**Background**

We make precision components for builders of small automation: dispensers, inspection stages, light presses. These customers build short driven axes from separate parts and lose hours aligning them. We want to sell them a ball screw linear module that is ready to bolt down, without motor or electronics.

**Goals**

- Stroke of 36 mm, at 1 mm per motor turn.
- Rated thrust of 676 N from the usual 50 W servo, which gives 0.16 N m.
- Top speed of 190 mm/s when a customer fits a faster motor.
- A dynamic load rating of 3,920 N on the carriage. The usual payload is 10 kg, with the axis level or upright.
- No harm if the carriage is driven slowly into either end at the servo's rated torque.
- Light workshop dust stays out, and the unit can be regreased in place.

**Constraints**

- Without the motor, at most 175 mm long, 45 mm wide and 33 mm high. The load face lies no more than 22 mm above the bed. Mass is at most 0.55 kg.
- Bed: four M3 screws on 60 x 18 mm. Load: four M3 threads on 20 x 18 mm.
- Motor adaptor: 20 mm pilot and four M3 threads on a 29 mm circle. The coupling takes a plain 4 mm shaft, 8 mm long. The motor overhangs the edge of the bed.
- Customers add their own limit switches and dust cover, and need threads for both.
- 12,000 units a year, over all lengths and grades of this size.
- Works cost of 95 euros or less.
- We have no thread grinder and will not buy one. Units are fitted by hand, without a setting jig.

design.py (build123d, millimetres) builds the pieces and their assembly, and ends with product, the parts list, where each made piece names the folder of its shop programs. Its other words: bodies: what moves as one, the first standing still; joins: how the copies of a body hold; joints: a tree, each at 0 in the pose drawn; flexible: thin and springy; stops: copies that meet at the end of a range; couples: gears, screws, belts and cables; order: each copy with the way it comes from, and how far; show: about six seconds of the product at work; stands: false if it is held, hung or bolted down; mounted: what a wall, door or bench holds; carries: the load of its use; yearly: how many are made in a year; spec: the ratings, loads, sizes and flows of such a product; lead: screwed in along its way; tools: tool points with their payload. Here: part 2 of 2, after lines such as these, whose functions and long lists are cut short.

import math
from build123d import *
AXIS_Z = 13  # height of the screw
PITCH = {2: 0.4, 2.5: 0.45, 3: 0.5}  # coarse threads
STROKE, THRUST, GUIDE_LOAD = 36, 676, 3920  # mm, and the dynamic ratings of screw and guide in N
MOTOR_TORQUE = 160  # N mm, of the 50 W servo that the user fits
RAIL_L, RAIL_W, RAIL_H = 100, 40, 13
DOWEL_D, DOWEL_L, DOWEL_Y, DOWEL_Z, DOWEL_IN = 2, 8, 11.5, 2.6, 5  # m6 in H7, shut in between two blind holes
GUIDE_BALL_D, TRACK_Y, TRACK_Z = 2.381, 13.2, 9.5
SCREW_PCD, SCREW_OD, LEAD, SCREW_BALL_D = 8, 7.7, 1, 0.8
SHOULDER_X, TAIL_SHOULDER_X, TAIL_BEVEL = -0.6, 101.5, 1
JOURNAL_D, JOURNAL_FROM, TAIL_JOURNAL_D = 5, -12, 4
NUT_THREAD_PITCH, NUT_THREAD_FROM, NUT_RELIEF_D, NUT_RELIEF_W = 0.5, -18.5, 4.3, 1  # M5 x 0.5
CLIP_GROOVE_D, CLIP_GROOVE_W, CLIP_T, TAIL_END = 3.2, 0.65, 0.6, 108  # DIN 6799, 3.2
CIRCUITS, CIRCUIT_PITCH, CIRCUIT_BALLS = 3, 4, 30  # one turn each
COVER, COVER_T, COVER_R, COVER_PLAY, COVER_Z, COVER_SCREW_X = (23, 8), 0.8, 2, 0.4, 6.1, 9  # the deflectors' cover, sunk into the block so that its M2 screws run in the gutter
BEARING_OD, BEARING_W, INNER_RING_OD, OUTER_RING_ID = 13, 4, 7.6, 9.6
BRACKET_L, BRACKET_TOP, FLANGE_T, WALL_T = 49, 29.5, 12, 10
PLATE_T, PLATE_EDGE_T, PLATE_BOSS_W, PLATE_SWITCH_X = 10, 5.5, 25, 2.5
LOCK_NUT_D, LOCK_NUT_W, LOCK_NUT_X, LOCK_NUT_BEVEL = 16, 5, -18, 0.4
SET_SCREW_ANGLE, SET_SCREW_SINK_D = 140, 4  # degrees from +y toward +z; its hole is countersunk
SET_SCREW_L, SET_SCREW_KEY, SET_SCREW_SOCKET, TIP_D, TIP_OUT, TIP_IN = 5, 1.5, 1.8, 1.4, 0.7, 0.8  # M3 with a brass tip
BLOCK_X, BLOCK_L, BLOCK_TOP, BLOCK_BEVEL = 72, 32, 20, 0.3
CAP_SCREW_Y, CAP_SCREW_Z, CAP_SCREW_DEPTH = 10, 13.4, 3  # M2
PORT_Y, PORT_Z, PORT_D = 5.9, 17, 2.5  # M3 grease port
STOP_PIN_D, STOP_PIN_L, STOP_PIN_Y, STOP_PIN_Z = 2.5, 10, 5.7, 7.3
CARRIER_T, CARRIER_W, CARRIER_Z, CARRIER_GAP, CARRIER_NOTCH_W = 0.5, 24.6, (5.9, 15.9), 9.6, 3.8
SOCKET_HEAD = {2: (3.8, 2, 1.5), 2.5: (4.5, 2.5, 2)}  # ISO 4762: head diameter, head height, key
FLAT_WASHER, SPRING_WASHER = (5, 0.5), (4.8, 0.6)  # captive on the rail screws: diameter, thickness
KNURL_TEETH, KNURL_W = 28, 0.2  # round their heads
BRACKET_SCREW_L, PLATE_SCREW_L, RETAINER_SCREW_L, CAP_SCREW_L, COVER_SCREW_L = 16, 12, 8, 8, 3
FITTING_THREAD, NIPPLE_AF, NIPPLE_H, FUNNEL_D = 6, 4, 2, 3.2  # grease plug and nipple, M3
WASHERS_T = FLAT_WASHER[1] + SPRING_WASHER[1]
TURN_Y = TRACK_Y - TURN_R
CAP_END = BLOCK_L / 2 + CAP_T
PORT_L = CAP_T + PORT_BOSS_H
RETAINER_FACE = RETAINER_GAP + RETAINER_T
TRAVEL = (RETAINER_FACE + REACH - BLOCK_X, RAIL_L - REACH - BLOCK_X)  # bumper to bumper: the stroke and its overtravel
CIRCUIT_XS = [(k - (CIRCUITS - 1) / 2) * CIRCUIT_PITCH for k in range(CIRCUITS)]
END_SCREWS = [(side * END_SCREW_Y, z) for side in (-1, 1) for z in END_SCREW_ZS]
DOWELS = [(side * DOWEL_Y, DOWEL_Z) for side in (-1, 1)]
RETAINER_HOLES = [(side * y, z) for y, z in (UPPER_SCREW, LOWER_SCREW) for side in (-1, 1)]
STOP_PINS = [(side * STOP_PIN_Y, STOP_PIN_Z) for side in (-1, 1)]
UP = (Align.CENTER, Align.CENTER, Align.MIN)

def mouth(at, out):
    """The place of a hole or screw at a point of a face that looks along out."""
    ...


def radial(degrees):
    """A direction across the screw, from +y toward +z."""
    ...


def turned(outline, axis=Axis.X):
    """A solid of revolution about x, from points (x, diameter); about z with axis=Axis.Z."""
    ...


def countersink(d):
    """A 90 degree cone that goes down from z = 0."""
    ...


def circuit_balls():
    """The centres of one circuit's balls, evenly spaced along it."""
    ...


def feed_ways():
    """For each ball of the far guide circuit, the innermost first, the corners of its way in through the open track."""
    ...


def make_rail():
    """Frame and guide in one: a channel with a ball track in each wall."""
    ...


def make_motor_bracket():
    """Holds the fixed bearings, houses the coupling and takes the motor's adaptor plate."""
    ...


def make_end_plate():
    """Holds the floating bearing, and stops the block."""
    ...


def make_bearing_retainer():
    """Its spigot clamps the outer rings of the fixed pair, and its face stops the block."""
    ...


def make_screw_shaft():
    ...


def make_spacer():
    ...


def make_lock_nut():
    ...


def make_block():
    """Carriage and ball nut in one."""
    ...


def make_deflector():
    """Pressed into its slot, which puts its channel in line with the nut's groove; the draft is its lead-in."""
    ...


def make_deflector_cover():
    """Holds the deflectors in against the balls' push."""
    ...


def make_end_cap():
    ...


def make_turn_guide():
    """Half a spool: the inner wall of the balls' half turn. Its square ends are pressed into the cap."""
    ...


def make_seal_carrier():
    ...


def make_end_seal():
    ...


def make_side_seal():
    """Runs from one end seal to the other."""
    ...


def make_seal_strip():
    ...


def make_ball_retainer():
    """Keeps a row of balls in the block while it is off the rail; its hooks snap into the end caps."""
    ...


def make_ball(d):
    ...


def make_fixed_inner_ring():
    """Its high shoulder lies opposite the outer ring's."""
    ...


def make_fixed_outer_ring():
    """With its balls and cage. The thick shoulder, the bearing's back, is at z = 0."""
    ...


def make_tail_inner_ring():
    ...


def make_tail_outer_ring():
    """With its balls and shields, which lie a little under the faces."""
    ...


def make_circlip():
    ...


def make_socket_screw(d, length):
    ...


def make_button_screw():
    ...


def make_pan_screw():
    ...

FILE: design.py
def make_washer_screw(length):
    head_d, head_h, _ = SOCKET_HEAD[2.5]
    with BuildPart() as screw:
        with Locations((0, 0, WASHERS_T)):
            add(make_socket_screw(2.5, length))
            with PolarLocations(head_d / 2, KNURL_TEETH):
                Box(KNURL_W, KNURL_W, head_h, rotation=(0, 0, 45), align=UP, mode=Mode.SUBTRACT)
        Cylinder(FLAT_WASHER[0] / 2, FLAT_WASHER[1], align=UP)
        d, z = SPRING_WASHER[0], FLAT_WASHER[1]
        add(turned([(z, 0), (z, d - 0.3), (z + 0.15, d), (WASHERS_T - 0.15, d), (WASHERS_T, d - 0.5), (WASHERS_T, 0)], Axis.Z))
    return screw.part


def make_grease_plug():
    """A set screw, flush with the port's boss, so that it clears the retainer's screws."""
    with BuildPart() as plug:
        add(turned([(-FITTING_THREAD, 0), (-FITTING_THREAD, 2.3), (0.35 - FITTING_THREAD, 3), (0, 3), (0, 0)], Axis.Z))
        with BuildSketch():
            RegularPolygon(SET_SCREW_KEY / 2, 6, major_radius=False)
        extrude(amount=-SET_SCREW_SOCKET, mode=Mode.SUBTRACT)
    return plug.part


def make_set_screw():
    with BuildPart() as screw:
        with Locations((0, 0, TIP_OUT)):
            Cylinder(3 / 2, SET_SCREW_L - TIP_OUT, align=UP)
        chamfer(screw.edges().filter_by(GeomType.CIRCLE), 0.6 * PITCH[3])
        with Locations((0, 0, TIP_OUT)):
            Cylinder(TIP_D / 2, TIP_IN, align=UP, mode=Mode.SUBTRACT)
        with BuildSketch(Plane.XY.offset(SET_SCREW_L)):
            RegularPolygon(SET_SCREW_KEY / 2, 6, major_radius=False)
        extrude(amount=-SET_SCREW_SOCKET, mode=Mode.SUBTRACT)
    return screw.part


def make_set_screw_tip():
    with BuildPart() as tip:
        Cylinder(TIP_D / 2, TIP_OUT + TIP_IN, align=UP)
        chamfer(tip.edges().sort_by(Axis.Z)[0], 0.08 * TIP_D)
    return tip.part


def make_grease_nipple():
    """For a pointed nozzle."""
    with BuildPart() as nipple:
        add(turned([(-FITTING_THREAD, 1), (-FITTING_THREAD, 2.4), (0.3 - FITTING_THREAD, 3), (0, 3), (0, 1)], Axis.Z))
        with BuildSketch():
            RegularPolygon(NIPPLE_AF / 2, 6, major_radius=False)
            Circle(0.5, mode=Mode.SUBTRACT)
        extrude(amount=NIPPLE_H)
        with Locations((0, 0, NIPPLE_H)):
            add(countersink(FUNNEL_D), mode=Mode.SUBTRACT)
    return nipple.part


def make_dowel():
    with BuildPart() as dowel:
        Cylinder(DOWEL_D / 2, DOWEL_L, align=UP)
        chamfer(dowel.edges().filter_by(GeomType.CIRCLE), 0.2)
    return dowel.part


def make_stop_pin():
    with BuildPart() as pin:
        add(turned([(0, 0), (0, STOP_PIN_D - 0.2), (0.4, STOP_PIN_D), (STOP_PIN_L, STOP_PIN_D), (STOP_PIN_L, 0)], Axis.Z))
        fillet(pin.edges().sort_by(Axis.Z)[-1], 0.08 * STOP_PIN_D)
    return pin.part


ON_AXIS = Pos(0, 0, AXIS_Z)
ON_BLOCK = Pos(BLOCK_X, 0, 0)
BOTH_WAYS = [ON_BLOCK * Rot(0, 0, 180), ON_BLOCK]  # the motor end and the near side first
CAPS = [way * Pos(BLOCK_L / 2, 0, 0) for way in BOTH_WAYS]
SEALS = [way * Pos(CAP_END, 0, 0) for way in BOTH_WAYS]
FEED_WAYS = feed_ways()
NUT_BALLS = circuit_balls()
FIXED_PLACES = [mouth((SHOULDER_X - BEARING_W, 0, AXIS_Z), (out, 0, 0)) for out in (-1, 1)]  # back to back
TAIL_PLACE = mouth((TAIL_SHOULDER_X, 0, AXIS_Z), (1, 0, 0))
SET_SCREW_PLACE = mouth(Vector(LOCK_NUT_X + LOCK_NUT_W / 2, 0, AXIS_Z) + radial(SET_SCREW_ANGLE) * JOURNAL_D / 2, radial(SET_SCREW_ANGLE))
PORT = mouth((PORT_L, PORT_Y, PORT_Z), (1, 0, 0))

if __name__ == "__main__":
    cap, guide, deflector, carrier, end_seal = make_end_cap(), make_turn_guide(), make_deflector(), make_seal_carrier(), make_end_seal()
    side_seal, strip, wire, dowel = make_side_seal(), make_seal_strip(), make_ball_retainer(), make_dowel()
    guide_ball, screw_ball = make_ball(GUIDE_BALL_D), make_ball(SCREW_BALL_D)
    inner_ring, outer_ring = make_fixed_inner_ring(), make_fixed_outer_ring()
    bracket_screw, plate_screw = make_washer_screw(BRACKET_SCREW_L), make_washer_screw(PLATE_SCREW_L)
    retainer_screw, cap_screw = make_socket_screw(2.5, RETAINER_SCREW_L), make_socket_screw(2, CAP_SCREW_L)
    button_screw, cover_screw, stop_pin = make_button_screw(), make_pan_screw(), make_stop_pin()
    assembly = Compound(children=[
        Location() * make_rail(),  # Rail-1
        Location() * make_motor_bracket(),  # Motor bracket-1
        Pos(RAIL_L, 0, 0) * make_end_plate(),  # End plate-1
        *[mouth((x - out * DOWEL_IN, y, z), (out, 0, 0)) * dowel for x, out in ((0, -1), (RAIL_L, 1)) for y, z in DOWELS],  # Dowel
        *[mouth((-WALL_T, y, z), (-1, 0, 0)) * bracket_screw for y, z in END_SCREWS],  # Bracket screw
        *[mouth((RAIL_L + PLATE_EDGE_T, y, z), (1, 0, 0)) * plate_screw for y, z in END_SCREWS],  # Plate screw
        ON_AXIS * make_bearing_retainer(),  # Bearing retainer-1
        *[mouth((RETAINER_FACE, y, AXIS_Z + z), (1, 0, 0)) * retainer_screw for y, z in RETAINER_HOLES[:2]],  # Retainer screw
        *[mouth((RETAINER_FACE, y, AXIS_Z + z), (1, 0, 0)) * button_screw for y, z in RETAINER_HOLES[2:]],  # Lower retainer screw
        *[place * outer_ring for place in FIXED_PLACES],  # Fixed bearing outer ring
        *[place * inner_ring for place in FIXED_PLACES],  # Fixed bearing inner ring
        TAIL_PLACE * make_tail_outer_ring(),  # Tail bearing outer ring-1
        TAIL_PLACE * make_tail_inner_ring(),  # Tail bearing inner ring-1
        TAIL_PLACE * Pos(0, 0, BEARING_W) * make_circlip(),  # Circlip-1
        ON_AXIS * make_screw_shaft(),  # Screw shaft-1
        ON_AXIS * Pos(LOCK_NUT_X + LOCK_NUT_W, 0, 0) * make_spacer(),  # Spacer-1
        ON_AXIS * Pos(LOCK_NUT_X, 0, 0) * make_lock_nut(),  # Lock nut-1
        SET_SCREW_PLACE * make_set_screw(),  # Set screw-1
        SET_SCREW_PLACE * make_set_screw_tip(),  # Set screw tip-1
        ON_BLOCK * make_block(),  # Block-1
        *[ON_BLOCK * Pos(x, 0, AXIS_Z) * deflector for x in CIRCUIT_XS],  # Deflector
        ON_BLOCK * Pos(0, 0, COVER_Z - COVER_T) * make_deflector_cover(),  # Deflector cover-1
        *[ON_BLOCK * mouth((out * COVER_SCREW_X, 0, COVER_Z - COVER_T), (0, 0, -1)) * cover_screw for out in (-1, 1)],  # Cover screw
        *[ON_BLOCK * Pos(x, 0, AXIS_Z) * Pos(at) * screw_ball for at in NUT_BALLS for x in CIRCUIT_XS],  # Screw ball
        *[way * Pos(feed[-1]) * guide_ball for way in BOTH_WAYS for feed in FEED_WAYS],  # Guide ball
        *[place * cap for place in CAPS],  # End cap
        *[place * Pos(0, side * TURN_Y, TRACK_Z) * guide for place in CAPS for side in (-1, 1)],  # Turn guide
        *[place * mouth((0, y, z), (1, 0, 0)) * stop_pin for place in CAPS for y, z in STOP_PINS],  # Stop pin
        *[way * Pos(0, 0, TRACK_Z) * wire for way in BOTH_WAYS],  # Ball retainer
        *[way * side_seal for way in BOTH_WAYS],  # Side seal
        *[way * strip for way in BOTH_WAYS],  # Seal strip
        *[place * carrier for place in SEALS],  # Seal carrier
        *[place * end_seal for place in SEALS],  # End seal
        *[place * mouth((CARRIER_T, side * CAP_SCREW_Y, CAP_SCREW_Z), (1, 0, 0)) * cap_screw for place in SEALS for side in (-1, 1)],  # Cap screw
        CAPS[0] * PORT * make_grease_plug(),  # Grease plug-1
        CAPS[1] * PORT * make_grease_nipple(),  # Grease nipple-1
    ])


def copies(name, first, last):
    return [f"{name}-{k}" for k in range(first, last + 1)]


def put(names, way, travel):
    return {"put": names, "from": list(way), "travel": travel}


def fill_flank(k, side):
    """With this flank up, its balls go in at the open track, each pushing on those before it; the wire shuts them in, and the strip holds the side seal."""
    balls = copies("Guide ball", (k - 1) * len(FEED_WAYS) + 1, k * len(FEED_WAYS))
    return [*[{"put": [ball], "path": [list(side * (a - b)) for a, b in zip(way, way[1:])][::-1]} for ball, way in zip(balls, FEED_WAYS)],
            *[put([f"{piece}-{k}"], (0, side, 0), 10) for piece in ("Ball retainer", "Side seal", "Seal strip")]]


def washer_screw(length):
    return {"bought": f"socket cap screw M2.5 x {length} with captive spring and flat washers", "material": "alloy steel", "finish": "blackened steel", "grams": round(0.4 + 0.03 * length, 2),
            "threads": [{"male": True, "d": 2.5, "pitch": PITCH[2.5], "from": [0, 0, 0], "to": [0, 0, WASHERS_T - length]}]}


FIXED_BEARING = {"bought": "angular contact ball bearing 5 x 13 x 4, 30 degrees, high shoulders, matched pair", "material": "bearing steel", "finish": "steel"}
BRASS_TIPPED = "set screw with brass tip M3 x 5, socket 1.5"
LOADED_BALL = f"Screw ball-{CIRCUITS * CIRCUIT_BALLS // 2 + 2}"  # on top, in the middle circuit
MOTOR_WAY, TAIL_WAY = (-1, 0, 0), (1, 0, 0)

product = {
    "name": "Ball screw linear module, 40 wide, lead 1, 100 rail",
    "yearly": 12000,  # size 40 in all its lengths and grades, which share block, housings and tools
    "pieces": {
        "Rail": {"folder": "rail", "material": "steel C45", "finish": "#54595d phosphate"},
        "Motor bracket": {"folder": "motor_bracket", "material": "aluminium 6061-T6", "finish": "black anodised"},
        "End plate": {"folder": "end_plate", "material": "aluminium 6061-T6", "finish": "black anodised"},
        "Bearing retainer": {"folder": "bearing_retainer", "material": "free-cutting steel 11SMnPb30", "finish": "nickel"},
        "Screw shaft": {"folder": "screw_shaft", "material": "hardened shaft steel", "finish": "bright steel",
                        "threads": [{"male": True, "d": JOURNAL_D, "pitch": NUT_THREAD_PITCH, "from": [NUT_THREAD_FROM, 0, 0], "to": [JOURNAL_FROM - NUT_RELIEF_W, 0, 0]}]},
        "Spacer": {"folder": "spacer", "material": "steel C45", "finish": "blackened steel"},
        "Lock nut": {"folder": "lock_nut", "material": "steel C45", "finish": "blackened steel",
                     "threads": [{"male": False, "d": JOURNAL_D, "pitch": NUT_THREAD_PITCH, "from": [0, 0, 0], "to": [LOCK_NUT_W, 0, 0]}]},
        "Block": {"folder": "block", "material": "case-hardening steel 16MnCr5", "finish": "steel"},
        "Deflector": {"folder": "deflector", "material": "PA6-GF30", "finish": "black plastic"},
        "Deflector cover": {"folder": "deflector_cover", "material": "steel DC01", "finish": "blackened steel"},
        "End cap": {"folder": "end_cap", "material": "acetal (POM)", "finish": "#1fa463 plastic"},
        "Turn guide": {"folder": "turn_guide", "material": "acetal (POM)", "finish": "#1fa463 plastic"},
        "Ball retainer": {"folder": "ball_retainer", "material": "stainless steel 304", "finish": "stainless steel", "flexible": True},
        "Side seal": {"folder": "side_seal", "material": "rubber NBR", "finish": "#d8343f rubber"},
        "Seal strip": {"folder": "seal_strip", "material": "brass C260", "finish": "brass", "flexible": True},
        "Seal carrier": {"folder": "seal_carrier", "material": "steel DC01", "finish": "#54595d phosphate"},
        "End seal": {"folder": "end_seal", "material": "rubber NBR", "finish": "#d8343f rubber"},
        "Guide ball": {"bought": f"BALL {GUIDE_BALL_D}"},
        "Screw ball": {"bought": f"BALL {SCREW_BALL_D}"},
        "Fixed bearing outer ring": {**FIXED_BEARING, "grams": 1.6},
        "Fixed bearing inner ring": {**FIXED_BEARING, "grams": 0.7},
        "Tail bearing outer ring": {"bought": "BEARING 684"},
        "Tail bearing inner ring": {"bought": "BEARING 684"},
        "Circlip": {"bought": f"DIN6799 {CLIP_GROOVE_D}", "finish": "blackened spring steel", "flexible": True},
        "Dowel": {"bought": f"ISO2338 {DOWEL_D}x{DOWEL_L}"},
        "Stop pin": {"bought": f"hardened dowel pin {STOP_PIN_D} m6 x {STOP_PIN_L}, steel, ISO 8734", "material": "hardened steel, 60 HRC", "finish": "ground steel", "grams": 0.39},
        "Bracket screw": washer_screw(BRACKET_SCREW_L),
        "Plate screw": washer_screw(PLATE_SCREW_L),
        "Retainer screw": {"bought": f"ISO4762 M2.5x{RETAINER_SCREW_L}", "finish": "blackened steel"},
        "Lower retainer screw": {"bought": f"ISO7380 M2.5x{RETAINER_SCREW_L}", "finish": "blackened steel"},
        "Cover screw": {"bought": f"ISO7045 M2x{COVER_SCREW_L}", "finish": "blackened steel"},
        "Cap screw": {"bought": f"ISO4762 M2x{CAP_SCREW_L}", "finish": "blackened steel"},
        "Set screw": {"bought": BRASS_TIPPED, "material": "steel, 45H", "finish": "black steel", "grams": 0.15,
                      "threads": [{"male": True, "d": 3, "pitch": PITCH[3], "from": [0, 0, TIP_OUT], "to": [0, 0, SET_SCREW_L]}]},
        "Set screw tip": {"bought": BRASS_TIPPED, "material": "brass", "finish": "brass", "grams": 0.02},
        "Grease plug": {"bought": f"ISO4026 M3x{FITTING_THREAD}", "finish": "blackened steel"},
        "Grease nipple": {"bought": "funnel grease nipple M3 x 6, 4 across flats", "material": "steel", "finish": "nickel", "grams": 0.45,
                          "threads": [{"male": True, "d": 3, "pitch": PITCH[3], "from": [0, 0, 0], "to": [0, 0, -FITTING_THREAD]}]},
    },
    "bodies": {
        "frame": ["Rail-1", "Motor bracket-1", "End plate-1"],
        "screw": ["Screw shaft-1", "Spacer-1", "Lock nut-1", "Set screw-1", "Set screw tip-1", *copies("Fixed bearing inner ring", 1, 2), "Tail bearing inner ring-1", "Circlip-1"],
        "block": ["Block-1", *copies("Deflector", 1, CIRCUITS), "Deflector cover-1", *copies("Screw ball", 1, CIRCUITS * CIRCUIT_BALLS), *copies("Guide ball", 1, 2 * len(FEED_WAYS)),
                  *[name for piece in ("Turn guide", "Stop pin", "Cap screw") for name in copies(piece, 1, 4)],
                  *[name for piece in ("Cover screw", "End cap", "Ball retainer", "Side seal", "Seal strip", "Seal carrier", "End seal") for name in copies(piece, 1, 2)], "Grease plug-1", "Grease nipple-1"],
    },
    "joins": [
        *[[name, "Block-1", "press"] for name in copies("Deflector", 1, CIRCUITS) + copies("End cap", 1, 2)],
        *[[name, f"End cap-{k}", "press"] for k in (1, 2) for piece in ("Turn guide", "Stop pin") for name in copies(piece, 2 * k - 1, 2 * k)],
        *[[name, f"End cap-{k}", "snap"] for k in (1, 2) for piece in ("Ball retainer", "Seal strip") for name in copies(piece, 1, 2)],
        *[[f"End seal-{k}", f"Seal carrier-{k}", "overmould"] for k in (1, 2)],
        ["Circlip-1", "Screw shaft-1", "snap"],
    ],
    "joints": [
        {"name": "screw", "type": "hinge", "on": "frame", "moves": "screw", "at": [SHOULDER_X - BEARING_W, 0, AXIS_Z], "axis": [1, 0, 0], "range": [-360 * t / LEAD for t in reversed(TRAVEL)]},
        {"name": "slide", "type": "slide", "on": "frame", "moves": "block", "at": [BLOCK_X, 0, TRACK_Z], "axis": [1, 0, 0], "range": list(TRAVEL)},
    ],
    "couples": [{"follows": "slide", "drive": "screw", "ratio": -LEAD / 360, "between": [LOADED_BALL, "Screw shaft-1"]}],
    "stops": [{"joint": "slide", "at": TRAVEL[0], "between": ["End seal-1", "Bearing retainer-1"]}, {"joint": "slide", "at": TRAVEL[1], "between": ["End seal-2", "End plate-1"]}],
    # Sold as a bare axis: motor, coupling, brake, encoder, switches and their cables are the user's, so it has no drives, supply or wiring.
    # The screw doesn't lock itself: an upright axis needs a motor with a brake, and the user's switches keep the block off its bumpers.
    "carries": [{"on": ["Block-1"], "newtons": GUIDE_LOAD}],
    "stands": False, "mounted": ["Rail-1"],
    "tools": [{"on": "Block-1", "at": [BLOCK_X, 0, BLOCK_TOP], "payload_kg": 10}],
    "order": [
        {"put": ["Block-1"]},
        *[{"group": f"cap {k}", "steps": [
            {"put": [f"End cap-{k}"]},
            put(copies("Turn guide", 2 * k - 1, 2 * k), inward, 6),
            put(copies("Stop pin", 2 * k - 1, 2 * k), outward, 8),  # flush with the inner face
            put([fitting], outward, 8)]} for k, inward, outward, fitting in ((1, TAIL_WAY, MOTOR_WAY, "Grease plug-1"), (2, MOTOR_WAY, TAIL_WAY, "Grease nipple-1"))],
        # The rubber comes moulded onto and through its carrier
        *[{"group": f"seal {k}", "steps": [{"put": [f"Seal carrier-{k}"]}, put([f"End seal-{k}"], outward, 5)]} for k, outward in ((1, MOTOR_WAY), (2, TAIL_WAY))],
        put(copies("Deflector", 1, CIRCUITS), (0, 0, -1), 8),
        put(["Deflector cover-1"], (0, 0, -1), 4), put(copies("Cover screw", 1, 2), (0, 0, -1), 6),  # to 0.2 N m, with thread locker
        # The balls stick in grease round a sleeve, which the screw pushes out
        *[{"put": copies("Screw ball", CIRCUITS * k + 1, CIRCUITS * (k + 1)), "path": [[0, -at.Y / 2, -at.Z / 2], [BLOCK_L, 0, 0]]} for k, at in enumerate(NUT_BALLS)],
        put(["@cap 1"], MOTOR_WAY, 8), put(["@cap 2"], TAIL_WAY, 8),
        *fill_flank(1, -1), *fill_flank(2, 1),
        put(["@seal 1"], MOTOR_WAY, 8), put(copies("Cap screw", 1, 2), MOTOR_WAY, 15),  # all four to 0.1 N m, with thread locker
        put(["@seal 2"], TAIL_WAY, 8), put(copies("Cap screw", 3, 4), TAIL_WAY, 15),
        {**put(["Screw shaft-1"], MOTOR_WAY, 66), "lead": LEAD, "at": [BLOCK_X, 0, AXIS_Z]},
        put(["Rail-1"], TAIL_WAY, 112),  # slid over the carriage, which is held by its pads; its tracks' mouths lead the balls in
        put(copies("Dowel", 1, 2), MOTOR_WAY, 10), put(copies("Dowel", 3, 4), TAIL_WAY, 10),
        {"group": "bracket", "steps": [
            {"put": ["Motor bracket-1"]},
            *[put([f"Fixed bearing outer ring-{k}", f"Fixed bearing inner ring-{k}"], TAIL_WAY, 14) for k in (1, 2)],
            put(["Bearing retainer-1"], TAIL_WAY, 6), put(copies("Retainer screw", 1, 2) + copies("Lower retainer screw", 1, 2), TAIL_WAY, 12)]},  # evenly to 0.25 N m, with thread locker
        put(["@bracket"], MOTOR_WAY, 35),
        *[{"put": copies("Bracket screw", first, first + 1), "path": [[-BRACKET_SCREW_L, 0, 0], [0, side * 10, 0]]} for first, side in ((1, -1), (3, 1))],  # finger tight
        put(["Spacer-1"], MOTOR_WAY, 45),
        {"group": "lock nut", "steps": [{"put": ["Lock nut-1"]}, put(["Set screw-1", "Set screw tip-1"], radial(SET_SCREW_ANGLE), 8)]},
        put(["@lock nut"], MOTOR_WAY, 40),  # greased, to 0.9 N m, against a blade in the shaft's tail; its set screw is tightened afterwards, through the window
        # The block is wound to the motor end, where the screw centres the bracket; only then do the bracket's screws go to 0.7 N m
        put(["Tail bearing outer ring-1", "Tail bearing inner ring-1"], TAIL_WAY, 10),
        put(["Circlip-1"], (0, 0, 1), 8),
        put(["End plate-1"], TAIL_WAY, 12),
        put(copies("Plate screw", 1, 4), TAIL_WAY, 18),  # to 0.7 N m, with the block wound to this end, so that the screw centres the plate
    ],
    "show": [{"move": {"screw": 360 * STROKE / LEAD}, "seconds": 2.5}, {"move": {"screw": 180 * STROKE / LEAD}, "seconds": 1.5}, {"move": {"screw": 0}, "seconds": 2}],
    "spec": {"size": [BRACKET_L + RAIL_L + PLATE_T, RAIL_W, BRACKET_TOP], "grams": 480,
             "work": [{"drive": "screw", "by": "motor", "out": "slide", "travel": STROKE, "newtons": THRUST, "rated": MOTOR_TORQUE}],
             "loads": [{"joint": "slide", "newtons": THRUST}]},
}
